Subject: Six-axis motion platform for sea and vehicle motion test halls

We equip test halls that replay recorded swell and vehicle motion under antennas, tanks and ship models. We need a six-legged motion platform (a hexapod, or Stewart platform), about five a year, each fitted to one customer's hall.

It carries 2,000 kg, centred 500 mm above the moving plate. One axis at a time, it must reach ±600 mm sideways both ways, ±500 mm in heave and ±40° in roll, pitch and yaw. Speeds are 2.0 m/s sideways, 1.8 m/s in heave, 200°/s in roll and pitch and 100°/s in yaw. Accelerations are 6 m/s², 1,200°/s² in roll and pitch and 600°/s² in yaw. It replays swell up to eight hours a day. We build the payload frames to your hole pattern, with M16 bolts.

At mid travel the plate's face may be no higher than 3.2 m. Everything below the plate must stay inside a 4.2 m circle while moving. The machine should weigh 850 kg, so that our gantry can lift it whole. It enters through a door 1.8 m wide and 2.2 m high, and stands on a thick reinforced slab of C25/30 concrete. The halls are dry but dusty.

The control cabinet stands apart and is a separate order; its cables arrive at floor level. The hall gives 400 V three-phase at 250 A. The stop button must give a category 1 stop to EN 60204-1. If power fails, the platform must stop and hold its load wherever it is. People stay outside a fence.

We aim at €180,000 a machine, without the cabinet.

## Design

## What the plate asks of one leg

Heave sets the stroke. With the lower joints 1,410 mm from the centre and the upper ones 702 mm, a leg is 2,680 mm long at mid travel and leans 21.7°. Its ends are 2,490 mm apart in height and 991 mm sideways. Raising the plate 500 mm gives √(2,990² + 991²) = 3,150 mm, or +470. Lowering it gives 2,223 mm, or −457. I give each leg ±500 mm.

Roll and pitch set the speed. With the plate level, a leg's longest lever about these axes is 626 mm, and 200°/s is 3.49 rad/s, so the leg must run at 2.19 m/s. At 20 to 30° of tilt the lever grows to about 670 mm, which asks 2.34 m/s.

For force, I estimate 3.9 kN a leg at mid height, 13.8 kN at the ends of the ranges and 35 kN at the rated accelerations. Some mixes of leg lengths come near a singular pose and ask far more, so the controller must refuse them.

## Oil or electricity

At 210 bar, 35 kN needs a piston of 1,670 mm². Six of those in full heave, 1.71 m/s along each leg, swallow about 1,030 L/min, which is 360 kW. The hall's supply gives √3 × 400 × 250 = 173 kVA. Electric screws need (2,000 + 137 + 120) kg × 15.8 m/s² × 1.8 m/s = 64 kW at the plate, and I estimate 100 kW with losses and rotors. They win.

## The motor beside the leg

A motor in line with the screw is simplest. It is 432 mm long with an 80 mm shaft, where a belt housing takes 84 mm. The leg would grow by 428 mm and the machine to 3.25 m, over the limit. Without a reduction the rated force would also be about 9.6 kN, under the 13.8 kN needed.

So the motor stands parallel, 287 mm from the leg's axis, and drives through a 50 mm toothed belt, from a pulley of 40 teeth to one of 60. Its 70 N m × 1.5 × 2π / 0.040 m × 0.87 gives 14.3 kN rated, and 250 N m gives 51 kN peak. At 5,000 rpm the leg runs at 5,000 / 60 / 1.5 × 0.040 m = 2.22 m/s.

The screw is 40 × 40 mm. A 50 mm screw would add about 8 kg a leg, 48 kg in all, on a machine that is already heavy. With the nut up, 1,177 mm of screw is in compression. On a root of about 34 mm it buckles near 98 kN, pinned at both ends, against the 51 kN peak. With the plate right down, 1,127 mm of free tip would whirl near 1,200 rpm, and the screw turns at 3,333. An acetal ring on a ball bearing therefore steadies the tip inside the rod.

## A screw that is also the swivel

The rod could be keyed to the tube, with a swivel bearing at one end. Instead the nut turns with the rod, and the two universal joints hold the screw's torque. The rod twists by an estimated 37°, which changes the leg's length by 37/360 × 40 = 4 mm. The controller corrects that, and six keys and six thrust swivels drop out.

## Joints that bend 47°

Each joint is a hardened cross in four needle cups between two yokes. The upper joints bend an estimated 47°. At the drive's peak that puts up to 51 × sin 47° = 37 kN along the cross, onto one ear. At 73 mm from the bore, where the root radius begins, the 68 × 30 mm ear sees about 290 MPa. That is over the yield of 6061, near 275 MPa, so the yokes are 7075-T6, near 400 MPa in bar this thick.

## Thrust past the belt

Two tapered roller bearings carry the screw in a ribbed housing. Its force passes the belt through four solid pillars, tapped at both ends, to a 16 mm cover that bears the lower joint. A ball bearing in that cover puts the belt's pull between two supports. A separate hardened sleeve forms the bearings' shoulder, so the screw comes out of 40 mm bar.

## Running off the end

A limit switch trips at ±476 mm and a polyurethane buffer starts to work at ±500. An aluminium honeycomb ring in line with it takes a runaway. Rotor, screw and payload bring an estimated 3.3 kJ; with their buffers, the lower ring absorbs 4.8 kJ in the 104 mm that are free and the upper 3.8 kJ in 140 mm. At −500 mm there are still 112 mm between rod flange and guide head for this, so the leg cannot be much shorter.

The tube is not welded. It stands in a collar and carries a guide head, each held by retaining compound and eight screws, so it can be hard anodised alone and keeps its temper. Bellows, a rod wiper and filtered vents are meant to keep dust out.

## A base that passes the door

A one-piece frame would be 2.8 m across even its narrow way. The base is instead three pocketed corner plates, tied by three box beams, with six M20 anchors at each corner. The moving plate is 6061, 30 mm thick and 1,364 mm across its narrow way. It weighs about 100 kg; in steel it would be nearly 300.

## Thirty of each leg part a year

Five machines a year cannot repay dies or patterns, and the price aim rules them out. All six legs are built from the same parts. Housings are milled from 6061 plate, round parts are turned, tube and rod start as drawn cylinder tube, and sheet parts are laser-cut. Motors, screws, belts, pulleys, bearings and seals are bought.

## Cables that end at the feet

No cable runs to the moving plate. Each leg's power, encoder and switch cables hang in a free loop between a clip on the belt housing and one on a beam, bent no tighter than an estimated 7.5 diameters. They end in sockets on a plate welded to the beam, 24 to 60 mm above the floor, where the cabinet's cables arrive. Sheet ducts cover the two side beams.

## Assembly and service

The base is levelled and anchored first. Each finished leg is lowered onto its foot, pinned and propped. The plate hangs from a crane while the legs are screwed to it; bellows, cables and ducts follow. A lid under the motor's half of the housing bares both belt spans, so belt checks and motor changes need only the plate let down on its buffers. A new belt needs the platform propped and the housing jacked 80 mm off its cover.

## Against the brief

- **Ranges:** met, one axis at a time. Heave asks the most stroke, +470 and −457 mm, and leaves 6 mm before the upper switch; the joints bend 47° of a possible 59°.
- **Speeds:** met on calculation sideways, in heave and in yaw, where a leg runs at up to 1.1, 1.7 and 0.6 m/s of its 2.22. Missed in roll and pitch away from level: a leg's 2.22 m/s gives 200°/s with the plate level, but only about 190°/s at 20 to 30° of tilt. The motor must run at 5,300 rpm with the same torque, for 2.22 × 5,300 / 5,000 = 2.35 m/s; whether the ball nut bears the screw's 5,300 / 1.5 = 3,533 rpm must be checked with its maker. A runaway then brings 3.3 × 1.06² = 3.7 kJ, and the screw brakes named below an estimated 0.2 more, so the upper ring must take more than its 3.8.
- **Accelerations with 2,000 kg:** to be tested; 51 kN peak against an estimated 35.
- **Payload fixing:** met, with 24 M16 holes on circles of 690 and 1,010 mm. Over one tonne, the frame must also use the nine corner holes.
- **Eight hours a day:** to be tested. At the range ends the rated force exceeds the need by only 4%. The lives of screw, bearings and belt, and the fatigue of the yokes' ears, must be worked out for your recorded motions before release.
- **Height:** met, 2.85 m of 3.2.
- **Circle:** met, about 3.7 m of 4.2, over the belt housings as they rock.
- **Mass:** missed. Base 134, plate 137, six legs at 114 and crosses 20 make about 975 kg, so your gantry cannot lift it whole. I see no cheap way to shed 125 kg: may the six motors, 44 kg each, come off for the lift, leaving 975 − 264 = 711 kg and at most 850 − 711 = 139 for the six new screw brakes? Until you answer, this stays open.
- **Door:** met, in pieces; the widest, the moving plate, takes 1.364 m of the 1.8.
- **Slab:** to be tested; the worst anchor pulls an estimated 24 kN of its 40.
- **Supply:** to be tested; an estimated 100 kW of 173 kVA.
- **Dust:** to be tested.
- **Category 1 stop:** to be tested with the cabinet; 2.0 m/s at 6 m/s² takes 0.33 s.
- **Holding without power:** met one axis at a time, while the belt is whole. Each motor's brake holds 120 × 1.5 × 2π / 0.040 = 28.3 kN against 13.8 at the ends of the ranges; the controller must refuse mixed poses that ask more. The brake acts through the belt, so a broken belt lets that leg run down, and I estimate that the crush ring catches it only from about mid height or lower. Belts are changed on a schedule, and nobody may stand under a raised plate. Each screw also needs its own spring brake of 120 × 1.5 = 180 N m, closing at once when a sensor on the screw shows the belt gone and otherwise only at rest, so that fault stops get no harder. A fault stop on the brakes reaches an estimated 25 m/s², which payload frames must bear.
- **Price:** not costed; quotes are needed, with the screw brakes and faster motors in them. Shared leg parts, stock tube, 40 mm screws and no tooling serve it.

The model that follows has neither the screw brakes nor the faster motors yet, nor the stronger upper rings that they call for. All hold up its release: without the brakes a load can fall, and without the motors roll and pitch stay too slow.

design.py (build123d, millimetres) builds the pieces and their assembly, and ends with product, the parts list, where each made piece names the folder of its shop programs. Its other words: bodies: what moves as one, the first standing still; joins: how the copies of a body hold; joints: a tree, each at 0 in the pose drawn; stops: copies that meet at the end of a range; loops: pins that close a linkage; couples: gears, screws, belts and cables; cables: drawn only; order: each copy with the way it comes from, and how far; show: about six seconds of the product at work; stands: false if it is held, hung or bolted down; mounted: what a wall, door or bench holds; slings: cloth or cord fast to two bodies; carries: the load of its use; yearly: how many are made in a year; spec: the ratings, loads, sizes and flows of such a product; drives: what moves each axis; tools: tool points with their payload; tolerances: datums, sizes and fits that matter, by piece. Part 1 of 3:

FILE: design.py
"""Hexapod motion platform for two tonnes: six ball-screw legs between three floor plates and a moving plate."""

from math import acos, cos, degrees, hypot, pi, radians, sin, tan

from build123d import *


# ---------------------------------------------------------------- layout
HEIGHT = 2850
PLATE_T = 30  # top plate and corner plates
JOINT_LIFT = 150  # from a plate's inner face to the centre of a cross
FOOT_X, FOOT_Y = 170, 1400  # lower cross: beside and along the corner's centre line
LEAN, SPLAY = 21.7, 20.6  # a leg's angle from upright; its heading from the corner's centre line
TWIST = 19  # the motors are turned out of the lean planes, to stand side by side
STROKE = 500  # each way from mid
LEG = (HEIGHT - 2 * PLATE_T - 2 * JOINT_LIFT) / cos(radians(LEAN))
CORNERS = (0, 120, 240)
SIDES = (1, -1)
FIT = 0.1  # off a pilot's diameter
RUN = 0.04  # off a journal's diameter
PRESS = 0.04  # on a pressed diameter; the seats of rolling bearings are k5 and H7, drawn at their nominal size
BREAK = 1  # lead-in chamfers
CLEAR = {4: 4.5, 5: 5.5, 6: 6.6, 8: 9, 10: 11, 12: 13.5}
SINK = {6: 11, 8: 15, 10: 18, 12: 20}
PITCH = {4: 0.7, 5: 0.8, 6: 1, 8: 1.25, 10: 1.5, 12: 1.75, 16: 2, 20: 2.5}

# ---------------------------------------------------------------- universal joints: all under the bellows
YOKE_D, YOKE_HOLE, YOKE_T, YOKE_BACK = 160, 56, 20, 103
EAR_IN, EAR_OUT, EAR_R = 42, 72, 34
EAR_CORNER, EAR_ROOT = 8, 10  # round corners let a joint bend 59 degrees; the root bears the thrust along the cross
YOKE_BOLTS = [(x, y) for x in (48, -48) for y in (48, -48)]
YOKE_TAP = 23
RECESS = 3  # each yoke's flange is piloted in a recess
RIM = YOKE_BACK - RECESS
CUP_D, CUP_L, CUP_FLOOR, JOURNAL_D = 47, 24, 4, 28
CUP_CLIP = (49.5, 1.75, 1.85)  # DIN 472 47: groove, ring and groove width
CUP_BACK, CUP_SEAT = EAR_IN + CUP_L, CUP_D - PRESS
CROSS_D, CROSS_HALF, CROSS_BORE, CROSS_FLAT, CROSS_SPOT = 46, 41, 30, 20, 38
CROSS_TIP = CUP_BACK - CUP_FLOOR - 0.05
PIN_COLLAR, ROOT_R = 36, 0.8
CUFF_D, CUFF_L, CUFF_BORE, BELLOWS_WALL, BELLOWS_ROOT = 190, 16, 189.6, 2, 216  # a cuff is stretched onto its seat
BELLOWS_CRESTS = (246, 262, 274, 274, 274, 274, 274, 274, 274, 274)  # the first two are smaller, where neighbours would press on each other
BAND_W, BAND_T, BAND_SQUEEZE = 9, 0.7, 0.3
BAND_Z = -RIM - (CUFF_L + BAND_W) / 2
BLOCK_H = JOINT_LIFT / cos(radians(LEAN)) - RIM  # along the leg, from the rim to the plate
FOOT_BORE, HEAD_BORE = 110, 96
FOOT_BOLTS, FOOT_DOWELS = [(x, side * 68) for x in (6, -34) for side in SIDES], [(72, 0), (-80, 0)]  # on the slanted face
HEAD_BOLTS, HEAD_DOWELS = [(66, 0), (0, 70), (-74, 0), (0, -70)], [(48, 50), (48, -50)]
BLOCK_TAP, BLOCK_FLAT = 22, 80  # the flat lets two head blocks stand close
DOWEL_D, DOWEL_L, DOWEL_IN, REAM_PAST = 12, 30, 15, 1.5
PEG_D, PEG_L, PEG_IN = 8, 20, 10  # the smaller dowels
FOOT_GRIP, HEAD_GRIP = 12, 17  # under the screws' heads: all go in from above, through the foot block or the top plate

# ---------------------------------------------------------------- stations along a leg, from the lower cross
COVER_Z, HOUSING_Z, DECK_Z, MOTOR_Z = 122, 138, 222, 240
THRUST_TOP, TUBE_Z, COLLAR_TOP, TUBE_TOP, HEAD_TOP = 336, 354, 440, 1914, 1934
LOWER_PORTS, UPPER_SWITCH, UPPER_PORTS = 400, 1821, 1856

# ---------------------------------------------------------------- belt drive
BOX_HALF, BOX_END, BOX_R, BOX_WALL, DECK_T = 113, 418, 16, 6, 13
BOX_H = DECK_Z - HOUSING_Z
PILOT_H = 3
MOTOR_X = 287
PILLAR_AT, PILLAR_R, PILLAR_TAP = 94, 12, 23  # the leg's force passes the belt by four solid pillars, tapped at both ends
PILLARS = [(x * PILLAR_AT, y * PILLAR_AT) for x in SIDES for y in SIDES]
COVER_BOLTS = [(x, side * 102) for x in (150, 274, 398) for side in SIDES]  # they hold the lid
COVER_DOWELS = [(-45, side * 104) for side in SIDES]
BOSS_R, END_PAD, POCKET_R, FLOOR_R = 9, (36, 23), 11, 4
COVER_T, COVER_POCKET = HOUSING_Z - COVER_Z, 27  # the cover is the leg's foot; its pocket takes the pulley's bearing
LID_X, TRAY_DEEP = BOX_HALF + 0.2, 12  # the lid carries nothing: it comes off the standing leg, and bares both spans of the belt and the motor's pulley
PULLEY_HOLE, MOTOR_SLOT = 196, (142, 126, -3)  # openings in the deck; the slot's length, width and shift
THRUST_WALL, THRUST_ROOF, THRUST_HUB, THRUST_BOSS, THRUST_SINK = 5, 16, 86, 10, 14
THRUST_RIB, HUB_Z = 12, 260  # four ribs, as deep as the hub, tie it to the walls
THRUST_H = THRUST_TOP - DECK_Z
SLIDE_L, SLIDE_W, SLIDE_T = 256, 216, MOTOR_Z - DECK_Z  # the motor plate
SLIDE_BOLTS = [(x, y) for x in (112, -116) for y in (85, -85)]
SLIDE_SLOT = (21, 2)  # length and shift: the plate goes 7 in to take the belt, 3 out to tension it
SLIDE_HOLE, SLIDE_SINK, TENSION_Y, TENSION_TAP = 164, 12.5, 52, 22
END_T, END_CLIP, END_BOLTS = 10, 18, [(side * 103, z) for side in SIDES for z in (168, 208)]
COVER_TAP, END_TAP = 17, 14
END_SLOT, END_SLOT_Z, END_SLOT_DEEP, VENT_Z = (66, 22), 176, 4, 198
SPLITTER_X, SPLITTER_BOLTS = 136, (14, -14)
MOTOR_W, MOTOR_L, MOTOR_FLANGE, MOTOR_NOTCH, MOTOR_CLIP = 196, 432, 20, 75, 14
MOTOR_PILOT, MOTOR_PILOT_H, MOTOR_PCD, SHAFT_D, SHAFT_L = 180, 4, 215, 38, 80  # flange FF215 and shaft 38 x 80, IEC 60072
MOTOR_HOLE, MOTOR_POCKET, SHAFT_SHOULDER = 14, 42, 45
MOTOR_BOLTS = [(MOTOR_PCD / 2 * cos(radians(a)), MOTOR_PCD / 2 * sin(radians(a))) for a in (45, 135, 225, 315)]
TERMINAL = (76, 134, 134, 345)  # depth, width, height, and its middle above the flange
PLUG_Y, GLAND, SIGNAL_PLUG = 32, (32, 36, 38), (23, 26, 50)  # thread, body, length
GLAND_THREAD, PLUG_OUT = 9, 46  # the plugs' axes from the motor's side: the gland's spanner sweeps 42.5
MOTOR_SEAM, MOTOR_LUG, LID_T = 372, (36, 10, 262), 8  # the encoder's hood; a lifting boss's size, height and place; the terminal box's lid
BELT_PITCH, BELT_W, BELT_T, BELT_CORD = 8, 50, 2.6, 0.686  # HTD 8M
MOTOR_TEETH, SCREW_TEETH = 40, 60
GROOVE_D, GROOVE_DEEP, GROOVE_TIP = 5.6, 3.6, 1  # the H8M groove of ISO 13050, as three arcs
PULLEY_Z, PULLEY_W, PULLEY_WEB, PULLEY_CUP, HUB_D = 142, 54, 12, 132, 92
PULLEY_RIM, PULLEY_RIM_T = 158, 1.5  # only the screw's pulley has flanges: the slack belt slides off the motor's, and the motor lifts out
PULLEY_MID = PULLEY_Z + PULLEY_W / 2
SCREW_BUSH, MOTOR_BUSH, LOCK_L = 60, 65, 28  # keyless locking bushes: outside, and length

# ---------------------------------------------------------------- ball screw, rod and tube
SCREW_D, LEAD, SCREW_TOP = 40, 40, 1810
SEAT_D, SHOULDER_D, TIP_SHOULDER = 32, 45, 32  # the pulley's seat; the bearings' shoulders
TAPER = (35, 72, 24.25, 23, 19)  # 32207: bore, outside, width, cone, cup
CAP_D, CAP_H, CAP_RIM, CAP_SPIGOT, CAP_BORE, CAP_SINK = 124, 16, 4, 6, 58, 8.5
CAP_BOLTS = (104, 8, 22.5)  # circle, number and first angle
# The cap's spigot bears on the upper cup. The gap under its flange is measured (1 to 1.4, as the bearings come), and the shim's two halves are ground 0.03 thinner
# and slid in from the sides; the screw's drag then proves the preload, with the bearings and the housing left in place.
SHIM_T, SHIM_BORE, SHIM_SPLIT = 1, 73, 1
CAP_Z = THRUST_TOP + SHIM_T
CAP_TOP = CAP_Z + CAP_H
TAPER_MID = CAP_Z - CAP_SPIGOT - TAPER[2]
TAPER_DEEP = THRUST_TOP - TAPER_MID + TAPER[2]
SEAL_D, SEAL_H = 62, 8  # DIN 3760, over and under the pair
PULLEY_BEARING = (25, 80, 21)  # 6405-2RS: floats in the cover, so that the belt pulls between two bearings
PULLEY_CLIP = (23.9, 1.2, 1.3, 3)  # DIN 471 25: groove, ring, groove width, and the ring's width
BEARING_Z = HOUSING_Z - PULLEY_BEARING[2]
SCREW_Z = BEARING_Z - 4
LOCKNUT = (35, 1.5, 52, 9)  # KMK 7: thread, pitch, outside, height
SMALL = (25, 52, 15)  # 6205-2RS
TIP_SEAT, TIP_CLIP = SMALL[1] - 2 * PRESS, (55, 2, 2.15)  # DIN 472 52: warm acetal loses its grip
COLLAR_D, FLANGE_D, FLANGE_T, COLLAR_ROOM, COLLAR_LEDGE, LEDGE_D = 168, 212, 12, 152, 5, 125
COLLAR_BOLTS = (190, 6, 15)
PORT_SPOT, SWITCH_SPOT_D, VENT_SPOT_D = 82, 23, 32  # spot faces round the collar's ports
TUBE_D, TUBE_BORE = 130, 124
NIPPLE_D, NIPPLE_TAP, NIPPLE_ROOM, GUN_ROOM = 8, 7, 16, 20  # M8 x 1; a hole that passes its socket; one that passes the grease gun's coupler of 15.5

# The screw is nowhere thicker than its bar. A hardened sleeve is the upper cone's shoulder and the upper seal's track (plunge ground, Ra 0.4, to DIN 3760).
# It slides on over the cones' seat; the locknut clamps it, through both cones, against the screw's step, and an O-ring in its lower end seals it on the journal.
SLEEVE_Z, SLEEVE_BORE = TAPER_MID + TAPER[3], TAPER[0] + RUN
SLEEVE_L = CAP_TOP - SLEEVE_Z
STEP_R, SLEEVE_BREAK = 0.4, 0.5  # the root of the screw's step, and the chamfer that clears it
O_CORD, O_SEAT_D, O_SEAT_L = 1.5, 37.4, 2.4  # ISO 3601 35 x 1.5; the upper cone shuts its seat
LIP_RAMP, O_RAMP, RAMP_ANGLE = 3, 0.6, 25  # the lengths of the lead-ins for the seal's lip and the O-ring

# Nothing is welded to the tube. Its seats and end faces are ground true to its bore, and it is anodised alone. It stands on the collar's ledge in two lands,
# and the guide head's shoulder lies on its top; both seats have 0.04 of play, filled with retaining compound, and eight screws in shear.
TUBE_SEAT, HEAD_SEAT, COLLAR_RELIEF = 129.5, 124.3, (146, 364, 417)  # the relief between the lands: diameter, from, to
DOG_Z, DOG_SCREW, DOG_POINT, DOG_HOLE = 428, (10, 20), (7, 2.5), 7.2  # the collar's set screws stand with their points in the tube's wall
HEAD_SCREW_Z, HEAD_SINK = 1888, (10.2, 6)  # the heads of the guide head's M6 stand half in it and half in the tube's wall, flush
END_ANGLES = [22.5 + 45 * k for k in range(8)]

# The rod displaces 13.8 L/s at full speed. Three filtered vents of 680 mm2 together pass that at 20 m/s, under 0.02 bar.
VENT_ANGLES, VENT_THREAD, VENT_FLATS, VENT_BORE, VENT_WAY = (0, 160, 200), (22, 1.5, 8), 27, 17, 20  # the thread's size, pitch and length; the way is the hole in the tube

# End stops, which ride with the rod. A switch trips TRIP before its buffer lands, and stays tripped. The buffer takes a slow landing and springs back. The crush ring behind it
# takes a runaway at an even force, under the drive's peak, and is then replaced. Rotor, screw and payload bring 3.3 kJ at full speed; with neither amplifier nor brake:
#   down, 50 kN: stopped in 82 of the 104 that are free (4.8 kJ), weight included; the rod flange is then 27 from the wiper
#   up,   30 kN: stopped in 123 of 140 (3.8 kJ); the ball nut is then 40 from the tip ring
TRIP, SWITCH_L, SWITCH_GAP = 24, 64, 2  # the gap is set on the thread
LOWER_BUFFER, UPPER_BUFFER = (110, 50, 20), (114, 91, 35)  # outside, bore, height
LOWER_CRUSH, UPPER_CRUSH = (110, 50, 140), (110, 91, 200)
PAN_D, PAN_H, PAN_WALL, PAN_FLOOR, BUFFER_SEAT = 121, 34, 2, 3, 1
LOWER_SWITCH = CAP_TOP + TRIP

# The nut turns with the rod, and the head joint holds both against the screw's torque: the screw is the leg's swivel, and the controller allows for the twist.
NUT_D, NUT_L, NUT_FLANGE, NUT_FLANGE_T, NUT_PCD = 63, 110, 93, 14, 78  # DIN 69051-5 form A
NUT_ANGLES = [half + angle for half in (0, 180) for angle in (45, 75, 105, 135)]
CARRIER_Z = CAP_TOP + PAN_FLOOR + LOWER_BUFFER[2] + LOWER_CRUSH[2] + STROKE
CARRIER_D, CARRIER_L, CARRIER_FLOOR, CARRIER_HOLE, CARRIER_SINK = 122.4, 52, 14, 48, 6.5
NUT_Z = CARRIER_Z + CARRIER_FLOOR
NIPPLE_Z, GREASE_AT = NUT_Z + NUT_FLANGE_T / 2, -457  # the nut's nipple is behind the tube's plug when the plate is right down
GLIDE_W, GLIDE_T, GLIDE_PLAY, GLIDE_Z = 15, 1.5, 0.4, 33  # the guide ring on the carrier
GLIDE_SEAT = TUBE_BORE - GLIDE_PLAY - 2 * GLIDE_T
FLUTES, FLUTE_D, VENT_D = (128, 6, 30), 17, 8  # air passes under the guide ring, and into the rod
FERRULE_D, FERRULE_T, FERRULE_L, FERRULE_PCD, FERRULE_PAIR = 120, 10, 30, 106, 12  # a screw so many degrees to each side of a flute, clear of the grease port
FERRULE_Z = CARRIER_Z + CARRIER_L
ROD_D, ROD_BORE, BEVEL = 89, 83, 2  # ground from drawn cylinder tube 90 x 3.5, bore H10; the bevel is for the butt welds
ROD_Z = FERRULE_Z + FERRULE_L
TIP_D, TIP_L, TIP_SKIRT, TIP_VENTS = ROD_BORE - 0.5, 20, 7, (68, 8, 6)
HEAD_Z, HEAD_ROOM, HEAD_THROAT = 1805, 114, 91  # the upper switch is flush with the room's wall: 12.5 from the rod, over three times its range
HEAD_ROOM_L = UPPER_SWITCH + TRIP - HEAD_Z
BUSH_D, BUSH_L, BUSH_PLAY, BUSH_Z = 95, 75, 0.2, HEAD_ROOM_L + 3  # pressing it in takes 0.05 of the play
WIPER = (101.6, 8)
HEAD_NIPPLES = (0, 90, 270)
HEAD_GROOVE, GREASE_WAY = 99, [UPPER_PORTS - HEAD_Z + half for half in (-3, 3)]  # the nipples open into a groove round the bush
BUSH_GROOVE, BUSH_HOLE = 91, 3
STOP_D, STOP_PLAY, STOP_Z = HEAD_ROOM - 2 * SWITCH_GAP, 1, FERRULE_Z + FERRULE_T + UPPER_BUFFER[2] + UPPER_CRUSH[2]
STOP_L = HEAD_Z + HEAD_ROOM_L - STROKE - STOP_Z
TIES, TIE_W, TIE_T, SWITCH_LEAD = (550, 930, 1310, 1690), 4.8, 1.2, 3.2  # hold the upper switch's lead to the tube
DISC_H, DISC_SEAT, DISC_HOLE, DISC_SINK = 34, 4, 40, 11  # the rod flange
DISC_Z = LEG - RIM - DISC_H
DISC_BOLTS, DISC_DOWELS = (64, 6, 0), (64, 2, 30)
PLUG_L, PLUG_DISC, PLUG_HOLLOW = 8, 17, 77  # the rod end; its spigot backs the weld
ROD_TOP = DISC_Z + DISC_SEAT - PLUG_DISC

# ---------------------------------------------------------------- top plate
TOP_R, TOP_CORNER, TOP_HOLE, TOP_ROUND = 820, 13.8, 515, 12  # over the corners; half the angle of a short side
PAYLOAD_CIRCLES = [(690, 12, 0), (1010, 12, 0)]  # M16
PAYLOAD_CORNER = [(0, 760), (275, 590), (-275, 590)]  # M16 beside the head blocks: a payload over one tonne is bolted here too
LIFTING_HOLES = [(side * 53, -460) for side in SIDES]  # M20, for eyebolts
PAYLOAD_DOWEL = (16, 425)  # 16 H7
TARGET_SEAT = (38, 4)  # a bare recess over each head block, for the laser tracker's target

# ---------------------------------------------------------------- base; a beam's sizes are across (from the middle) and along it
OUTER_Y, OUTER_X, INNER_Y, INNER_X, CHEEK_Y = 1603, 428, 1126, 378, 1500
BEAM_AT, BEAM_W, BEAM_H, BEAM_WALL, BEAM_HALF = 1100, 80, 40, 2.5, 1180
WING_AT = 1120  # the plate reaches so far under the beam
SHOE_T, SHOE_FROM, SHOE_TO, SHOE_L = 8, 970, 1148, 380
SHOE_ROW, SHOE_BOLTS, SHOE_DOWEL, SHOE_DOWEL_D = 990, (830, 910, 990, 1070), 1140, 8
BEAM_Z = PLATE_T + SHOE_T  # the beams lie on the corner plates instead of beside them on the floor
DUCT_W, DUCT_HALF, DUCT_T, DUCT_R, DUCT_GAP = 194, 770, 1.5, 1.5, 2  # trodden on, a duct reaches the floor before it yields
DUCT_SHIFT, DUCT_MOUTH, DUCT_SLOT = 20, (360, 34), (9, 66)  # inward from its beam; its inner wall has a notch for the cabinet's signal cables, and slots for the socket plates
DUCT_BOLTS, RIVET_D, RIVET_HEAD, RIVET_L = (-700, 0, 700), 7, 9, 12  # M5 in countersunk rivet nuts
DUCT_H = BEAM_Z + BEAM_H + DUCT_T - DUCT_GAP
# Six bonded anchors M20 8.8 a corner belong to the foundation: 250 deep in reinforced concrete C25/30, each good for a pull of 40 kN.
# A sideways stop on the brakes pulls 24 kN on the one between the feet; the plate then lifts 0.4 and bears 80 MPa.
ANCHORS, ANCHOR_D = [(0, -1205), (0, -1440), *[(side * x, -y) for side in SIDES for x, y in ((310, 1172), (275, 1562))]], 22
POST_Y, POST_D, POST_H, POST_FLATS, POST_FLATS_H, POST_STUD = 1285, 85, 120, 75, 25, 24
NEST_D, NEST_DEEP, MAGNET = 34, 14, (12, 4)  # a cone of 90 degrees seats a laser tracker's 1.5 inch ball, 0.9 over the magnet
HOLLOW_DEEP = 24  # pockets under a corner plate, which stays solid under and between the blocks and round anchors and threads
MIDDLE_HOLLOWS = [[(110, 1587), (110, 1555), (55, 1504)], [(55, 1408), (130, 1352), (130, 1320)]]  # half of each
SIDE_HOLLOWS = [[(150, 1320), (150, 1345), (232, 1395), (252, 1470), (276, 1470), (362, 1320)], [(455, 1225), (315, 1468), (315, 1587), (412, 1587), (412, 1496), (555, 1247), (517, 1225)],
                [(30, 1220), (30, 1306), (370, 1306), (420, 1220)], [(30, 1142), (30, 1205), (272, 1205), (272, 1142)]]
CLIP_D, CLIP_WALL, CLIP_W, CLIP_TAB, CLIP_REACH = 34, 3, 15, 2, 28  # a leg's cables flex between two clips
BEAM_CLIP, LEG_CLIP, CLIP_TAP = (980, 20), (392, 188), 12  # their screws: along and across the beam; toward the motor and along the leg
LOOP_SAG = 175  # the loop's middle, off the line between the clips: 660 of power cable lie between them, and bend no tighter than 7.5 diameters
# Each leg has a socket plate, welded to its beam. The signal sockets are under the duct. An ear holds the power socket behind it, with 27 or more free all round
# the plug's coupling ring; with the duct lifted off, a spanner swings on each locknut.
SOCKET_ALONG, SOCKET_T, SOCKET_EAR_R, EARTH_Z = 590, 6, 42, 18
SOCKET_AT = {"power": (178, 60), "encoder": (92, 54), "limit": (62, 24)}  # beside the beam's middle, and over the floor
SOCKETS = {"power": (58, 66, 30, 100), "encoder": (23, 28, 18, 45), "limit": (12, 17, 16, 35)}  # thread, flange, length of the thread and of the sealed backshell
SOCKET_NUTS = {"power": (64, 6), "encoder": (27, 4), "limit": (17, 3)}  # flats, height


# ================================================================ sketches and places that several pieces use
def corners_cut(points):
    """A turned outline (diameter, z), with a chamfer at each point that has a third number."""
    out = []
    for k, (d, z, *cut) in enumerate(points):
        for near in (points[k - 1], points[(k + 1) % len(points)]) if cut else ():
            dr, dz = (near[0] - d) / 2, near[1] - z
            out.append((d + 2 * dr * cut[0] / hypot(dr, dz), z + dz * cut[0] / hypot(dr, dz)))
        out += [] if cut else [(d, z)]
    return out


def section(points):
    """Half the section of a turned piece, to revolve about Z."""
    with BuildSketch(Plane.XZ) as half:
        Polygon(*[(d / 2, z) for d, z in corners_cut(points)], align=None)
    return half.sketch


def turned(points):
    with BuildPart() as part:
        revolve(section(points), Axis.Z)
    return part.part


def ring(outer, inner, high):
    return turned([(inner, 0), (outer, 0), (outer, high), (inner, high)])


def drilled(d, depth):
    """Half the section of a blind hole from z = 0 downward, with the drill's point."""
    return [(0, 0), (d, 0), (d, -depth), (0, -depth - d / 2 / tan(radians(59)))]


def tapped(size, depth):
    """A blind thread, drilled three pitches deeper."""
    core = round(size - PITCH[size] + 0.01, 1)
    return [(0, 0), (size, 0), (size, -depth), (core, -depth), *drilled(core, depth + 3 * PITCH[size])[2:]]


def passage(size, thread, depth):
    """A drilling for grease, whose mouth has a thread of pitch 1."""
    return [(0, 0), (size, 0), (size, -thread), (size - 1, -thread), *drilled(size - 1, depth)[2:]]


def reamed(d, depth):
    return [(0, 0), (d, 0), (d, -depth), (d - 0.3, -depth), *drilled(d - 0.3, depth + REAM_PAST)[2:]]


def up(z):
    return Pos(0, 0, z)


def radial(angle, r, z):
    """A place on a round piece, with its Z pointing outward."""
    return Rot(0, 0, angle) * Pos(r, 0, z) * Rot(0, 90, 0)


def turn(point, angle):
    c, s = cos(radians(angle)), sin(radians(angle))
    return (point[0] * c - point[1] * s, point[0] * s + point[1] * c)


def round_about(circle, count, first):
    return [turn((circle / 2, 0), first + 360 * k / count) for k in range(count)]


def on_beam(across, along, side=1):
    """A point by the beam on that side of the front corner; along counts from the beam's middle toward the corner."""
    x, y = turn((across, -along), -30)
    return (side * x, y)


def pulley_d(teeth):
    return teeth * BELT_PITCH / pi - 2 * BELT_CORD


def band(big, small, apart):
    """What a taut band round two circles encloses; their radii are given."""
    angle = degrees(acos((big - small) / apart))
    (x1, y1), (x2, y2) = turn((big, 0), angle), turn((small, 0), angle)
    with BuildSketch() as plan:
        with BuildLine():
            ThreePointArc((x1, y1), (-big, 0), (x1, -y1))
            Line((x1, -y1), (apart + x2, -y2))
            ThreePointArc((apart + x2, -y2), (apart + small, 0), (apart + x2, y2))
            Line((apart + x2, y2), (x1, y1))
        make_face()
    return plan.sketch


FLIP = Rot(180, 0, 0)
LEGS = [(corner, side) for corner in CORNERS for side in SIDES]
# A joint frame has Z along the leg and X outward in the lean plane; a leg frame has X toward the motor.
LOWER = [Rot(0, 0, corner) * Pos(side * FOOT_X, -FOOT_Y, PLATE_T + JOINT_LIFT) * Rot(0, 0, -90 - side * SPLAY) * Rot(0, -LEAN, 0) for corner, side in LEGS]
UPPER = [frame * Pos(0, 0, LEG) * Rot(0, 180, 0) for frame in LOWER]
FRAMES = [frame * Rot(0, 0, side * TWIST) for frame, (_, side) in zip(LOWER, LEGS)]
JOINTS = [frame for pair in zip(LOWER, UPPER) for frame in pair]
BLOCK_FACE = Pos(0, 0, -BLOCK_H) * Rot(0, LEAN, 0) * FLIP  # the slanted face, Z pointing into the plate
SEATS = [frame * Pos(0, 0, -RIM) * BLOCK_FACE for frame in JOINTS]
FOOT_SEATS, HEAD_SEATS = SEATS[0::2], SEATS[1::2]
NUT_BOLTS = [turn((NUT_PCD / 2, 0), angle) for angle in NUT_ANGLES]
FLUTE_ANGLES = [FLUTES[2] + 360 * k / FLUTES[1] for k in range(FLUTES[1])]
FERRULE_BOLTS = [turn((FERRULE_PCD / 2, 0), angle + side * FERRULE_PAIR) for angle in FLUTE_ANGLES for side in SIDES]
LEG_YOKE_BOLTS = [turn(spot, side * TWIST) for side in SIDES for spot in YOKE_BOLTS]  # one set for left legs, one for right
WING_ALONG = INNER_Y * cos(radians(30)) - INNER_X / 2  # where a corner plate begins, along the beam


def under(seats, spots):
    """Where the holes of these blocks lie in their plate."""
    return [tuple((seat * Pos(*spot)).position)[:2] for seat in seats for spot in spots]


def thrice(spots):
    return [turn(spot, corner) for corner in CORNERS for spot in spots]


def payload_holes():
    return [spot for circle in PAYLOAD_CIRCLES for spot in round_about(*circle)] + thrice(PAYLOAD_CORNER)


def top_outline():
    with BuildSketch() as plan:
        Polygon(*[turn((0, TOP_R), corner + way * TOP_CORNER) for corner in CORNERS for way in (-1, 1)], align=None)
        fillet(plan.vertices(), TOP_ROUND)
    return plan.sketch


def corner_outline():
    half = [(OUTER_X, -OUTER_Y), (OUTER_X, -CHEEK_Y), on_beam(WING_AT, WING_ALONG), (INNER_X, -INNER_Y)]
    with BuildSketch() as plan:
        Polygon(*half, *[(-x, y) for x, y in half[::-1]], align=None)
        fillet(plan.vertices(), TOP_ROUND)
    return plan.sketch


def corner_hollows():
    mirrored = lambda half: [(-x, y) for x, y in half[::-1]]
    with BuildSketch() as plan:
        for outline in [*[half + mirrored(half) for half in MIDDLE_HOLLOWS], *SIDE_HOLLOWS, *map(mirrored, SIDE_HOLLOWS)]:
            Polygon(*[(x, -y) for x, y in outline], align=None)
        fillet(plan.vertices(), POCKET_R)
    return plan.sketch


def box_outline(end=BOX_END):
    """The belt housing or its cover from above: round behind the leg, square at the other end."""
    with BuildSketch() as plan:
        with Locations((-BOX_HALF, 0)):
            Rectangle(BOX_HALF + end, 2 * BOX_HALF, align=(Align.MIN, Align.CENTER))
        fillet(plan.vertices().group_by(Axis.X)[0], BOX_R)
    return plan.sketch


def lid_outline():
    with BuildSketch() as plan:
        with Locations((LID_X, 0)):
            Rectangle(BOX_END - FIT - LID_X, 2 * BOX_HALF, align=(Align.MIN, Align.CENTER))
    return plan.sketch


def cutter_round(room):
    """A pocket's outline with the corners that an end mill leaves."""
    return Sketch([Face(room.faces()[0].outer_wire().offset_2d(-POCKET_R).offset_2d(POCKET_R))])


def belt_room(start=BOX_WALL - BOX_HALF, past=30):
    """The hollow of the housing; it runs out past the open end."""
    pad = BOX_HALF - PILLAR_AT + PILLAR_R
    with BuildSketch() as plan:
        with Locations((start, 0)):
            Rectangle(BOX_END + past - start, 2 * (BOX_HALF - BOX_WALL), align=(Align.MIN, Align.CENTER))
        with Locations(*COVER_BOLTS[:-2], *COVER_DOWELS):
            Circle(BOSS_R, mode=Mode.SUBTRACT)
        with Locations(*[(-BOX_HALF, side * BOX_HALF) for side in SIDES]):
            RectangleRounded(2 * pad, 2 * pad, PILLAR_R, mode=Mode.SUBTRACT)
        with Locations(*[(PILLAR_AT, side * BOX_HALF) for side in SIDES]):
            SlotOverall(2 * pad, 2 * PILLAR_R, rotation=90, mode=Mode.SUBTRACT)
        with Locations(*[(BOX_END + past, side * BOX_HALF) for side in SIDES]):
            RectangleRounded(2 * (past + END_PAD[0]), 2 * END_PAD[1], BOSS_R, mode=Mode.SUBTRACT)
    return cutter_round(plan.sketch)


def thrust_room():
    inner, pad = BOX_HALF - THRUST_WALL, BOX_HALF - PILLAR_AT + THRUST_BOSS
    with BuildSketch() as plan:
        Rectangle(2 * inner, 2 * inner)
        with GridLocations(2 * BOX_HALF, 2 * BOX_HALF, 2, 2):
            RectangleRounded(2 * pad, 2 * pad, THRUST_BOSS, mode=Mode.SUBTRACT)
    return plan.sketch


def thrust_cells():
    """The four pockets between the hub, its ribs and the walls."""
    with BuildSketch() as plan:
        add(thrust_room())
        Circle(THRUST_HUB / 2, mode=Mode.SUBTRACT)
        for angle in (0, 90):
            Rectangle(2 * BOX_HALF, THRUST_RIB, rotation=angle, mode=Mode.SUBTRACT)
    return Sketch([cutter_round(cell).face() for cell in plan.faces()])


def ear_plan():
    with BuildSketch() as plan:
        with GridLocations(EAR_IN + EAR_OUT, 0, 2, 1):
            RectangleRounded(EAR_OUT - EAR_IN, 2 * EAR_R, EAR_CORNER)
    return plan.sketch


def socket_outline():
    """A saddle under the beam, which fills the duct, with an ear beyond it; X is across the beam, and Y counts from the floor."""
    across, z = SOCKET_AT["power"]
    with BuildSketch() as plan:
        with Locations((DUCT_SHIFT, DUCT_GAP)):
            RectangleRounded(DUCT_W - 2 * DUCT_T - 2, DUCT_H - DUCT_T - 1, 4, align=(Align.CENTER, Align.MIN))
        with Locations((0, DUCT_GAP)):
            Rectangle(across + SOCKET_EAR_R, z - DUCT_GAP, align=(Align.MIN, Align.MIN))
        with Locations((across, z)):
            Circle(SOCKET_EAR_R)
        fillet(plan.vertices().group_by(Axis.Y)[0].sort_by(Axis.X)[-1], TOP_ROUND)
        with Locations((0, BEAM_Z)):
            Rectangle(BEAM_W + 0.6, BEAM_H, align=(Align.CENTER, Align.MIN), mode=Mode.SUBTRACT)
    return plan.sketch


def shim_outline():
    """One half, at +y."""
    with BuildSketch() as plan:
        Circle(CAP_D / 2)
        Circle(SHIM_BORE / 2, mode=Mode.SUBTRACT)
        with Locations((0, SHIM_SPLIT / 2)):
            Rectangle(2 * CAP_D, CAP_D, align=(Align.CENTER, Align.MIN), mode=Mode.INTERSECT)
    return plan.sketch


def end_outline():
    low, high = COVER_Z, MOTOR_Z
    half = [(BOX_HALF, low), (BOX_HALF, high - END_CLIP), (BOX_HALF - END_CLIP, high)]
    with BuildSketch() as plan:
        Polygon(*[(y, z - low) for y, z in half + [(-y, z) for y, z in half[::-1]]], align=None)
    return plan.sketch


def shoe_outline():
    with BuildSketch() as plan:
        RectangleRounded(SHOE_L, SHOE_TO - SHOE_FROM, 8)
    return plan.sketch


def on_shoe(along):
    return (along - BEAM_HALF + SHOE_L / 2, SHOE_ROW - (SHOE_FROM + SHOE_TO) / 2)


# ================================================================ turned outlines: (diameter, z, chamfer), up the outside and down the bore
YOKE_TURNED = [(YOKE_HOLE, -YOKE_BACK, BREAK), (YOKE_D - FIT, -YOKE_BACK, BREAK), (YOKE_D - FIT, EAR_R), (YOKE_HOLE, EAR_R)]
BLOCK_LONG = BLOCK_H + CUFF_D / 2 * tan(radians(LEAN)) + 1
FOOT_TURNED, HEAD_BLOCK_TURNED = ([(bore, -BLOCK_LONG), (CUFF_D, -BLOCK_LONG), (CUFF_D, 0, BREAK), (YOKE_D, 0, 0.5), (YOKE_D, -RECESS), (bore, -RECESS, BREAK)] for bore in (FOOT_BORE, HEAD_BORE))
CROSS_TURNED = [(0, -CROSS_TIP), (JOURNAL_D - RUN, -CROSS_TIP, BREAK), (JOURNAL_D - RUN, -CROSS_HALF), (CROSS_D, -CROSS_HALF, BREAK),
                (CROSS_D, CROSS_HALF, BREAK), (JOURNAL_D - RUN, CROSS_HALF), (JOURNAL_D - RUN, CROSS_TIP, BREAK), (0, CROSS_TIP)]
PIN_TURNED = [(0, -CROSS_TIP), (JOURNAL_D - RUN, -CROSS_TIP, BREAK), (JOURNAL_D - RUN, -CROSS_D / 2 - 3), (CROSS_BORE + PRESS, -CROSS_D / 2), (CROSS_BORE + PRESS, CROSS_FLAT),
              (PIN_COLLAR, CROSS_FLAT, 0.5), (PIN_COLLAR, CROSS_HALF, BREAK), (JOURNAL_D - RUN, CROSS_HALF), (JOURNAL_D - RUN, CROSS_TIP, BREAK), (0, CROSS_TIP)]
CAP_TURNED = [(CAP_BORE, -CAP_SPIGOT, 0.5), (TAPER[1] - FIT, -CAP_SPIGOT, 0.5), (TAPER[1] - FIT, 0), (COLLAR_ROOM - FIT, 0, 0.5), (COLLAR_ROOM - FIT, CAP_RIM, 0.5), (CAP_D, CAP_RIM), (CAP_D, CAP_H, BREAK),
              (SEAL_D, CAP_H, 0.5), (SEAL_D, CAP_H - SEAL_H - 1), (CAP_BORE, CAP_H - SEAL_H - 1)]
RAMP = 2 * tan(radians(RAMP_ANGLE))  # on the diameter, for each mm of length
SLEEVE_TURNED = [(O_SEAT_D + RAMP * O_RAMP, 0), (SHOULDER_D - RAMP * LIP_RAMP, 0), (SHOULDER_D, LIP_RAMP), (SHOULDER_D, SLEEVE_L, SLEEVE_BREAK),
                 (SLEEVE_BORE, SLEEVE_L, SLEEVE_BREAK), (SLEEVE_BORE, O_SEAT_L), (O_SEAT_D, O_SEAT_L), (O_SEAT_D, O_RAMP)]
COLLAR_H, COLLAR_SEAT = COLLAR_TOP - THRUST_TOP, TUBE_Z - THRUST_TOP
RELIEF_SPAN = [z - THRUST_TOP for z in COLLAR_RELIEF[1:]]
COLLAR_TURNED = [(COLLAR_ROOM, 0, 0.5), (FLANGE_D, 0, BREAK), (FLANGE_D, FLANGE_T, BREAK), (COLLAR_D, FLANGE_T), (COLLAR_D, COLLAR_H, 4), (TUBE_SEAT, COLLAR_H, BREAK),
                 (TUBE_SEAT, RELIEF_SPAN[1]), (COLLAR_RELIEF[0], RELIEF_SPAN[1]), (COLLAR_RELIEF[0], RELIEF_SPAN[0]), (TUBE_SEAT, RELIEF_SPAN[0]), (TUBE_SEAT, COLLAR_SEAT),
                 (LEDGE_D, COLLAR_SEAT), (LEDGE_D, COLLAR_SEAT - COLLAR_LEDGE, BREAK), (COLLAR_ROOM, COLLAR_SEAT - COLLAR_LEDGE)]
TUBE_L, TUBE_FOOT, TUBE_HEAD = TUBE_TOP - TUBE_Z, COLLAR_TOP - TUBE_Z + BREAK, HEAD_Z - TUBE_Z - BREAK
TUBE_TURNED = [(TUBE_BORE, 0), (TUBE_SEAT - RUN, 0), (TUBE_SEAT - RUN, TUBE_FOOT), (TUBE_D, TUBE_FOOT), (TUBE_D, TUBE_L), (HEAD_SEAT, TUBE_L), (HEAD_SEAT, TUBE_HEAD), (TUBE_BORE, TUBE_HEAD)]
PAN_TURNED = [(LOWER_BUFFER[1], 0, 0.5), (PAN_D, 0, BREAK), (PAN_D, PAN_H, BREAK), (PAN_D - 2 * PAN_WALL, PAN_H), (PAN_D - 2 * PAN_WALL, PAN_FLOOR + BUFFER_SEAT), (LOWER_BUFFER[0] + FIT, PAN_FLOOR + BUFFER_SEAT),
              (LOWER_BUFFER[0] + FIT, PAN_FLOOR), (LOWER_BUFFER[1], PAN_FLOOR)]
GLIDE_GROOVE = (GLIDE_Z, GLIDE_Z + GLIDE_W + 0.2)
CARRIER_TURNED = [(CARRIER_HOLE, 0, 0.5), (CARRIER_D, 0, BREAK), (CARRIER_D, GLIDE_GROOVE[0]), (GLIDE_SEAT, GLIDE_GROOVE[0]), (GLIDE_SEAT, GLIDE_GROOVE[1]), (CARRIER_D, GLIDE_GROOVE[1]),
                  (CARRIER_D, CARRIER_L, BREAK), (NUT_FLANGE, CARRIER_L, 0.5), (NUT_FLANGE, CARRIER_FLOOR), (CARRIER_HOLE, CARRIER_FLOOR, 0.5)]
FERRULE_TURNED = [(ROD_BORE, -PILOT_H, BREAK), (NUT_FLANGE - FIT, -PILOT_H, 0.5), (NUT_FLANGE - FIT, 0), (FERRULE_D, 0, 0.5), (FERRULE_D, FERRULE_T, BREAK), (ROD_D, FERRULE_T, BREAK),
                  (ROD_D, FERRULE_L, BEVEL), (ROD_BORE, FERRULE_L)]
STOP_TURNED = [(ROD_D + STOP_PLAY, 0, 0.5), (STOP_D, 0, 0.5), (STOP_D, STOP_L, BREAK), (ROD_D + STOP_PLAY, STOP_L, 0.5)]
PLUG_TURNED = [(0, 0), (PLUG_HOLLOW, 0), (PLUG_HOLLOW, -PLUG_L, 0.5), (ROD_BORE - 0.3, -PLUG_L, BREAK), (ROD_BORE - 0.3, 0), (ROD_D, 0, BEVEL), (ROD_D, PLUG_DISC, 1.5), (0, PLUG_DISC)]
HEAD_H, HEAD_SPIGOT, HEAD_D = HEAD_TOP - HEAD_Z, TUBE_TOP - HEAD_Z, HEAD_SEAT - RUN
HEAD_WALL, HEAD_NECK = (HEAD_D - BUSH_D) / 2, (HEAD_SEAT - 1, HEAD_SPIGOT - 2)  # the neck is a relief under the shoulder
HEAD_TURNED = [(HEAD_ROOM, 0, BREAK), (HEAD_D, 0, BREAK), (HEAD_D, HEAD_NECK[1]), HEAD_NECK, (HEAD_NECK[0], HEAD_SPIGOT), (TUBE_D, HEAD_SPIGOT), (TUBE_D, HEAD_H, 2),
               (WIPER[0], HEAD_H, 0.5), (WIPER[0], HEAD_H - WIPER[1]), (BUSH_D, HEAD_H - WIPER[1], BREAK), (BUSH_D, GREASE_WAY[1]), (HEAD_GROOVE, GREASE_WAY[1]), (HEAD_GROOVE, GREASE_WAY[0]),
               (BUSH_D, GREASE_WAY[0]), (BUSH_D, BUSH_Z), (HEAD_THROAT, BUSH_Z), (HEAD_THROAT, HEAD_ROOM_L, BREAK), (HEAD_ROOM, HEAD_ROOM_L)]
BUSH_BORE, BUSH_WAY = ROD_D + BUSH_PLAY, [z - BUSH_Z for z in GREASE_WAY]
BUSH_TURNED = [(BUSH_BORE, 0, BREAK), (BUSH_D + 2 * PRESS, 0, BREAK), (BUSH_D + 2 * PRESS, BUSH_L, 0.5), (BUSH_BORE, BUSH_L, BREAK),
               (BUSH_BORE, BUSH_WAY[1]), (BUSH_GROOVE, BUSH_WAY[1]), (BUSH_GROOVE, BUSH_WAY[0]), (BUSH_BORE, BUSH_WAY[0])]
TIP_TURNED = [(TIP_SEAT, -TIP_SKIRT, 0.5), (TIP_D, -TIP_SKIRT, 2), (TIP_D, TIP_L, 2), (SMALL[1] - 6, TIP_L), (SMALL[1] - 6, SMALL[2]), (TIP_SEAT, SMALL[2]),
              (TIP_SEAT, 0), (TIP_CLIP[0], 0), (TIP_CLIP[0], -TIP_CLIP[2]), (TIP_SEAT, -TIP_CLIP[2])]
DISC_TURNED = [(DISC_HOLE, DISC_SEAT), (ROD_D + FIT, DISC_SEAT), (ROD_D + FIT, 0, 0.5), (CUFF_D, 0, 2), (CUFF_D, DISC_H, BREAK), (YOKE_D, DISC_H, 0.5), (YOKE_D, DISC_H - RECESS), (DISC_HOLE, DISC_H - RECESS, 0.5)]
NEST_FOOT = MAGNET[0] + FIT
POST_TURNED = [(0, -POST_STUD), (16, -POST_STUD, 1.5), (16, -3), (13, -3), (13, 0), (POST_D, 0, BREAK), (POST_D, POST_H, 2), (NEST_D, POST_H), (NEST_FOOT, POST_H - (NEST_D - NEST_FOOT) / 2),
               (NEST_FOOT, POST_H - NEST_DEEP), (0, POST_H - NEST_DEEP)]


# ================================================================ made pieces: base and top
def make_corner_plate():
    with BuildPart() as part:
        extrude(corner_outline(), PLATE_T)
        extrude(corner_hollows(), HOLLOW_DEEP, dir=(0, 0, 1), mode=Mode.SUBTRACT)
        with Locations(*under(FOOT_SEATS[:2], FOOT_BOLTS)):
            Hole(12 / 2)
        with Locations(*under(FOOT_SEATS[:2], FOOT_DOWELS)):
            Hole(DOWEL_D / 2)
        with Locations(*ANCHORS):
            Hole(ANCHOR_D / 2)
        with Locations(*[on_beam(SHOE_ROW, along, side) for side in SIDES for along in SHOE_BOLTS]):
            Hole(8 / 2)
        with Locations(*[on_beam(SHOE_ROW, SHOE_DOWEL, side) for side in SIDES]):
            Hole(SHOE_DOWEL_D / 2)
        with Locations((0, -POST_Y)):
            Hole(16 / 2)
    return part.part


def make_top_plate():
    with BuildPart() as part:
        extrude(top_outline(), PLATE_T)
        Hole(TOP_HOLE / 2)
        with Locations(*[(*spot, PLATE_T) for spot in under(HEAD_SEATS, HEAD_BOLTS)]):
            CounterBoreHole(CLEAR[12] / 2, SINK[12] / 2, PLATE_T - HEAD_GRIP)
        with Locations(*under(HEAD_SEATS, HEAD_DOWELS)):
            Hole(DOWEL_D / 2)
        with Locations(*[(*spot, PLATE_T) for spot in under(HEAD_SEATS, [(0, 0)])]):
            Hole(TARGET_SEAT[0] / 2, TARGET_SEAT[1])
        with Locations(*payload_holes()):
            Hole(16 / 2)
        with Locations(*thrice(LIFTING_HOLES)):
            Hole(20 / 2)
        with Locations(*[(side * PAYLOAD_DOWEL[1], 0) for side in SIDES]):
            Hole(PAYLOAD_DOWEL[0] / 2)
    return part.part


CLIP_SPOTS = [Pos(side * BEAM_CLIP[0], BEAM_CLIP[1], BEAM_H / 2) for side in SIDES]
DUCT_SPOTS = [Pos(x, 0, BEAM_H / 2) for x in DUCT_BOLTS]
RIVET_SPOTS = DUCT_SPOTS + CLIP_SPOTS
SOCKET_HOLES = [(SOCKET_AT[kind], SOCKETS[kind][0] + 0.5) for kind in SOCKETS] + [((0, EARTH_Z), CLEAR[8])]


def make_beam():
    with BuildPart() as part:
        with BuildSketch(Plane.YZ):
            Rectangle(BEAM_W, BEAM_H)
            Rectangle(BEAM_W - 2 * BEAM_WALL, BEAM_H - 2 * BEAM_WALL, mode=Mode.SUBTRACT)
        extrude(amount=BEAM_HALF, both=True)
        with Locations(*RIVET_SPOTS):
            CounterSinkHole(RIVET_D / 2, RIVET_HEAD / 2, BEAM_WALL + 1, 90)
    return part.part

def make_beam_shoe():
    with BuildPart() as part:
        extrude(shoe_outline(), SHOE_T / 2, both=True)
        with Locations(*map(on_shoe, SHOE_BOLTS)):
            Hole(CLEAR[8] / 2)
        with Locations(on_shoe(SHOE_DOWEL)):
            Hole(SHOE_DOWEL_D / 2)
    return part.part


def make_duct():
    """The web's underside is z = 0; notch and slots are in the wall at +y."""
    with BuildPart() as part:
        with BuildSketch(Plane.YZ) as bent:
            with Locations((0, DUCT_T)):
                Rectangle(DUCT_W, DUCT_H, align=(Align.CENTER, Align.MAX))
            fillet(bent.vertices().group_by(Axis.Y)[-1], DUCT_R + DUCT_T)
            RectangleRounded(DUCT_W - 2 * DUCT_T, 2 * DUCT_H, DUCT_R, align=(Align.CENTER, Align.MAX), mode=Mode.SUBTRACT)
        extrude(amount=DUCT_HALF, both=True)
        with Locations(*[(x, -DUCT_SHIFT) for x in DUCT_BOLTS]):
            Hole(CLEAR[5] / 2)
        with BuildSketch(Plane.XZ):
            with Locations(*[(side * SOCKET_ALONG, DUCT_T - DUCT_H) for side in SIDES]):
                SlotOverall(2 * DUCT_SLOT[1], DUCT_SLOT[0], rotation=90)
            with Locations((0, DUCT_T - DUCT_H)):
                SlotOverall(DUCT_MOUTH[0], 2 * DUCT_MOUTH[1])
        extrude(amount=-DUCT_W, mode=Mode.SUBTRACT)
    return part.part


def make_socket_plate():
    with BuildPart() as part:
        extrude(socket_outline(), SOCKET_T / 2, both=True)
        for spot, d in SOCKET_HOLES:
            with Locations(spot):
                Hole(d / 2)
    return part.part


def make_datum_post():
    with BuildPart() as part:
        revolve(section(POST_TURNED), Axis.Z)
        with Locations(*[(side * (POST_FLATS + 20) / 2, 0, POST_H) for side in SIDES]):
            Box(20, POST_D, 2 * POST_FLATS_H, mode=Mode.SUBTRACT)  # spanner flats
    return part.part


# ================================================================ made pieces: universal joints
def wedge(outline):
    """What both blocks share: the yoke's seat, square to the leg, and a slanted face for the plate."""
    with BuildPart() as part:
        revolve(section(outline), Axis.Z)
        split(bisect_by=Plane(BLOCK_FACE), keep=Keep.BOTTOM)
        with Locations(*[(*spot, -RECESS) for spot in YOKE_BOLTS]):
            add(YOKE_THREAD, mode=Mode.SUBTRACT)
    return part.part


def make_foot_block():
    with BuildPart() as part:
        add(wedge(FOOT_TURNED))
        with Locations(*[BLOCK_FACE * Pos(*spot, -BLOCK_LONG) * FLIP for spot in FOOT_BOLTS]):
            CounterBoreHole(CLEAR[12] / 2, SINK[12] / 2, BLOCK_LONG - FOOT_GRIP)
        with Locations(*[BLOCK_FACE * Pos(*spot) for spot in FOOT_DOWELS]):
            add(DOWEL_HOLE, mode=Mode.SUBTRACT)
    return part.part


def make_head_block():
    with BuildPart() as part:
        add(wedge(HEAD_BLOCK_TURNED))
        split(bisect_by=Plane(BLOCK_FACE * Pos(BLOCK_FLAT, 0) * Rot(0, 90, 0)), keep=Keep.BOTTOM)
        with Locations(*[BLOCK_FACE * Pos(*spot) for spot in HEAD_BOLTS]):
            add(BLOCK_THREAD, mode=Mode.SUBTRACT)
        with Locations(*[BLOCK_FACE * Pos(*spot) for spot in HEAD_DOWELS]):
            add(DOWEL_HOLE, mode=Mode.SUBTRACT)
    return part.part


def make_yoke():
    """The bores lie on X, through the origin."""
    face = -YOKE_BACK + YOKE_T
    with BuildPart() as part:
        with BuildSketch(Plane.XY.offset(face)):
            Circle(YOKE_D)
        extrude(amount=-YOKE_T)
        extrude(up(face) * ear_plan(), EAR_R - face)
        fillet([edge for edge in part.edges().filter_by_position(Axis.Z, face - FIT, face + FIT) if edge.length < YOKE_D], EAR_ROOT)
        revolve(section(YOKE_TURNED), Axis.Z, mode=Mode.INTERSECT)
        with BuildSketch(Plane.YZ):
            Rectangle(3 * EAR_R, 2 * EAR_R, align=(Align.CENTER, Align.MIN))
            Circle(EAR_R, mode=Mode.SUBTRACT)
        extrude(amount=YOKE_D, both=True, mode=Mode.SUBTRACT)
        with Locations(radial(0, 0, 0), radial(180, 0, 0)):
            add(EAR_BORE, mode=Mode.SUBTRACT)
        with Locations(*[(*spot, face + EAR_ROOT) for spot in YOKE_BOLTS]):
            CounterBoreHole(CLEAR[10] / 2, SINK[10] / 2, EAR_ROOT)
    return part.part


def roots(shape, d, *heights):
    """The circles of a turned piece with this diameter at these heights."""
    return [edge for edge in shape.edges().filter_by(GeomType.CIRCLE) if abs(2 * edge.radius - d) < 0.01 and any(abs(edge.arc_center.Z - z) < 0.01 for z in heights)]


def make_cross():
    """The pin is pressed through along X."""
    with BuildPart() as part:
        revolve(section(CROSS_TURNED), Axis.Z)
        fillet(roots(part.part, JOURNAL_D - RUN, CROSS_HALF, -CROSS_HALF), ROOT_R)
        with Locations(radial(0, 0, 0)):
            add(PIN_BORE, mode=Mode.SUBTRACT)
    return part.part


def make_cross_pin():
    with BuildPart() as part:
        revolve(section(PIN_TURNED), Axis.Z)
        fillet(roots(part.part, JOURNAL_D - RUN, CROSS_HALF) + roots(part.part, CROSS_BORE + PRESS, CROSS_FLAT), ROOT_R)
    return part.part


PIN_BORE = turned([(0, -CROSS_D), (CROSS_BORE, -CROSS_D), (CROSS_BORE, CROSS_FLAT, BREAK), (CROSS_SPOT, CROSS_FLAT), (CROSS_SPOT, CROSS_D), (0, CROSS_D)])
PIN_BORE = fillet(roots(PIN_BORE, CROSS_SPOT, CROSS_FLAT), BREAK)

YOKE_THREAD, BLOCK_THREAD, DOWEL_HOLE = turned(tapped(10, YOKE_TAP)), turned(tapped(12, BLOCK_TAP)), turned(reamed(DOWEL_D, DOWEL_IN + 1))
EAR_BORE = turned([(0, 0), (CUP_SEAT, 0), (CUP_SEAT, CUP_BACK), (CUP_CLIP[0], CUP_BACK), (CUP_CLIP[0], CUP_BACK + CUP_CLIP[2]), (CUP_SEAT, CUP_BACK + CUP_CLIP[2]),
                   (CUP_SEAT, EAR_OUT - 0.5), (CUP_SEAT + 1, EAR_OUT), (0, EAR_OUT)])


# ================================================================ made pieces: belt drive
def make_belt_cover():
    """Its top face is z = 0. The boss below takes the yoke and the bellows."""
    seat = PULLEY_BEARING[1]
    with BuildPart() as part:
        extrude(box_outline(BOX_HALF), -COVER_T)
        revolve(section([(0, YOKE_BACK - HOUSING_Z), (YOKE_D, YOKE_BACK - HOUSING_Z), (YOKE_D, RIM - HOUSING_Z, 0.5), (CUFF_D, RIM - HOUSING_Z, BREAK), (CUFF_D, -COVER_T), (0, -COVER_T)]), Axis.Z)
        fillet(roots(part.part, CUFF_D, -COVER_T), FLOOR_R)
        revolve(section([(0, 0), (seat + 2 * BREAK, 0), (seat, -BREAK), (seat, -COVER_POCKET), (0, -COVER_POCKET)]), Axis.Z, mode=Mode.SUBTRACT)
        with Locations(*[Pos(*spot, YOKE_BACK - HOUSING_Z) * FLIP for spot in LEG_YOKE_BOLTS]):
            add(YOKE_THREAD, mode=Mode.SUBTRACT)
        for spots, d in ((PILLARS, CLEAR[10]), (COVER_DOWELS, PEG_D)):
            with Locations(*spots):
                Hole(d / 2)
    return part.part


def make_belt_lid():
    """A tray under the motor's half of the housing; its top face is z = 0."""
    with BuildPart() as part:
        extrude(lid_outline(), -COVER_T)
        extrude(belt_room(LID_X + BOX_WALL), TRAY_DEEP, dir=(0, 0, -1), mode=Mode.SUBTRACT)
        with Locations(*COVER_BOLTS):
            Hole(CLEAR[8] / 2)
    return part.part


def leg_clip(side):
    """The cable clip's place on that side of the housing, with its Y toward the end plate."""
    return Plane((LEG_CLIP[0], side * BOX_HALF, LEG_CLIP[1]), (0, 0, side), (0, side, 0)).location


def make_belt_housing():
    with BuildPart() as part:
        extrude(box_outline(), BOX_H)
        with Locations((0, 0, BOX_H)):
            Cylinder(BOX_HALF - THRUST_WALL - FIT / 2, PILOT_H, align=(Align.CENTER, Align.CENTER, Align.MIN))
        extrude(belt_room(), BOX_H - DECK_T, dir=(0, 0, 1), mode=Mode.SUBTRACT)
        Hole(PULLEY_HOLE / 2)
        with BuildSketch():
            with Locations((MOTOR_X + MOTOR_SLOT[2], 0)):
                SlotOverall(*MOTOR_SLOT[:2])
        extrude(amount=BOX_H, mode=Mode.SUBTRACT)
        for spots, d in (([(MOTOR_X + x, y) for x, y in SLIDE_BOLTS], 10), ([(SPLITTER_X, y) for y in SPLITTER_BOLTS], 4)):
            with Locations(*[(*spot, BOX_H) for spot in spots]):
                Hole(d / 2, DECK_T)
        with Locations(*[(*spot, BOX_H) for spot in PILLARS]):
            add(PILLAR_THREAD, mode=Mode.SUBTRACT)
        for spots, hole in ((PILLARS, PILLAR_THREAD), (COVER_BOLTS, COVER_THREAD), (COVER_DOWELS, PEG_HOLE)):
            with Locations(*[Pos(*spot) * FLIP for spot in spots]):
                add(hole, mode=Mode.SUBTRACT)
        with Locations(*[up(-HOUSING_Z) * leg_clip(side) for side in SIDES]):
            add(CLIP_THREAD, mode=Mode.SUBTRACT)
        with Locations(*[Pos(BOX_END, y, z - HOUSING_Z) * Rot(0, 90, 0) for y, z in END_BOLTS]):
            add(END_THREAD, mode=Mode.SUBTRACT)
    return part.part


def make_end_plate():
    """Closes the housing and bears the tension screws. Its outer face is z = END_T; Y is along the leg."""
    with BuildPart() as part:
        extrude(end_outline(), END_T)
        with BuildSketch(Plane.XY.offset(END_T)):
            with Locations((0, END_SLOT_Z - COVER_Z)):
                SlotOverall(*END_SLOT, rotation=90)
        extrude(amount=-END_SLOT_DEEP, mode=Mode.SUBTRACT)
        with Locations((0, VENT_Z - COVER_Z)):
            Hole(10 / 2)
        with Locations(*[(y, z - COVER_Z, END_T) for y, z in END_BOLTS]):
            CounterBoreHole(CLEAR[6] / 2, 11 / 2, 6)
        with Locations(*[(side * TENSION_Y, DECK_Z + SLIDE_T / 2 - COVER_Z) for side in SIDES]):
            Hole(CLEAR[8] / 2)
    return part.part


def make_motor_plate():
    with BuildPart() as part:
        with BuildSketch():
            RectangleRounded(SLIDE_L, SLIDE_W, BOX_R)
            with Locations(*[(x + SLIDE_SLOT[1], y) for x, y in SLIDE_BOLTS]):
                SlotOverall(SLIDE_SLOT[0], CLEAR[10], mode=Mode.SUBTRACT)
        extrude(amount=SLIDE_T)
        with Locations((0, 0, SLIDE_T)):
            CounterBoreHole(SLIDE_HOLE / 2, MOTOR_PILOT / 2, MOTOR_PILOT_H + 1)
        with Locations(*[Pos(*spot) * FLIP for spot in MOTOR_BOLTS]):
            CounterBoreHole(CLEAR[12] / 2, SINK[12] / 2, SLIDE_SINK)
        with Locations(*[Pos(SLIDE_L / 2, side * TENSION_Y, SLIDE_T / 2) * Rot(0, 90, 0) for side in SIDES]):
            add(TENSION_THREAD, mode=Mode.SUBTRACT)
    return part.part


def make_thrust_housing():
    roof, floor, hub = THRUST_H - THRUST_ROOF, THRUST_H - TAPER_DEEP, HUB_Z - DECK_Z
    with BuildPart() as part:
        with BuildSketch():
            RectangleRounded(2 * BOX_HALF, 2 * BOX_HALF, BOX_R)
        extrude(amount=THRUST_H)
        extrude(thrust_cells(), roof, dir=(0, 0, 1), mode=Mode.SUBTRACT)
        fillet(part.edges().filter_by_position(Axis.Z, roof - FIT, roof + FIT), FLOOR_R)
        extrude(cutter_round(thrust_room()), hub, dir=(0, 0, 1), mode=Mode.SUBTRACT)
        revolve(section([(0, hub), (SEAL_D + 2 * BREAK, hub), (SEAL_D, hub + BREAK), (SEAL_D, floor), (TAPER[1], floor), (TAPER[1], THRUST_H - BREAK), (TAPER[1] + 2 * BREAK, THRUST_H), (0, THRUST_H)]), Axis.Z, mode=Mode.SUBTRACT)
        for circle, d in ((COLLAR_BOLTS, 10), (CAP_BOLTS, 8)):
            with Locations(*round_about(*circle)):
                Hole(d / 2)
        with Locations(*[(*spot, THRUST_H) for spot in PILLARS]):
            CounterBoreHole(CLEAR[10] / 2, SINK[10] / 2, THRUST_SINK)
        with Locations(radial(180, BOX_HALF, TAPER_MID - DECK_Z)):
            add(GREASE_DRILLING, mode=Mode.SUBTRACT)  # through a rib, to the gap between the cups
    return part.part


COVER_THREAD, END_THREAD, CLIP_THREAD = turned(tapped(8, COVER_TAP)), turned(tapped(6, END_TAP)), turned(tapped(5, CLIP_TAP))
TENSION_THREAD, PILLAR_THREAD = turned(tapped(8, TENSION_TAP)), turned(tapped(10, PILLAR_TAP))
PEG_HOLE = turned(reamed(PEG_D, PEG_IN + 1))
GREASE_DRILLING = turned(passage(NIPPLE_D, NIPPLE_TAP, BOX_HALF - TAPER[1] / 2 + 1))


# ================================================================ made pieces: cylinder
def make_bearing_cap():
    with BuildPart() as part:
        revolve(section(CAP_TURNED), Axis.Z)
        with Locations(*[(*spot, CAP_H) for spot in round_about(*CAP_BOLTS)]):
            CounterBoreHole(CLEAR[8] / 2, SINK[8] / 2, CAP_SINK)
    return part.part


def make_shoulder_sleeve():
    """The face that bears on the upper cone is z = 0."""
    with BuildPart() as part:
        revolve(section(SLEEVE_TURNED), Axis.Z)
    return part.part


SHIM_HOLES = [spot for spot in round_about(*CAP_BOLTS) if spot[1] > 0]
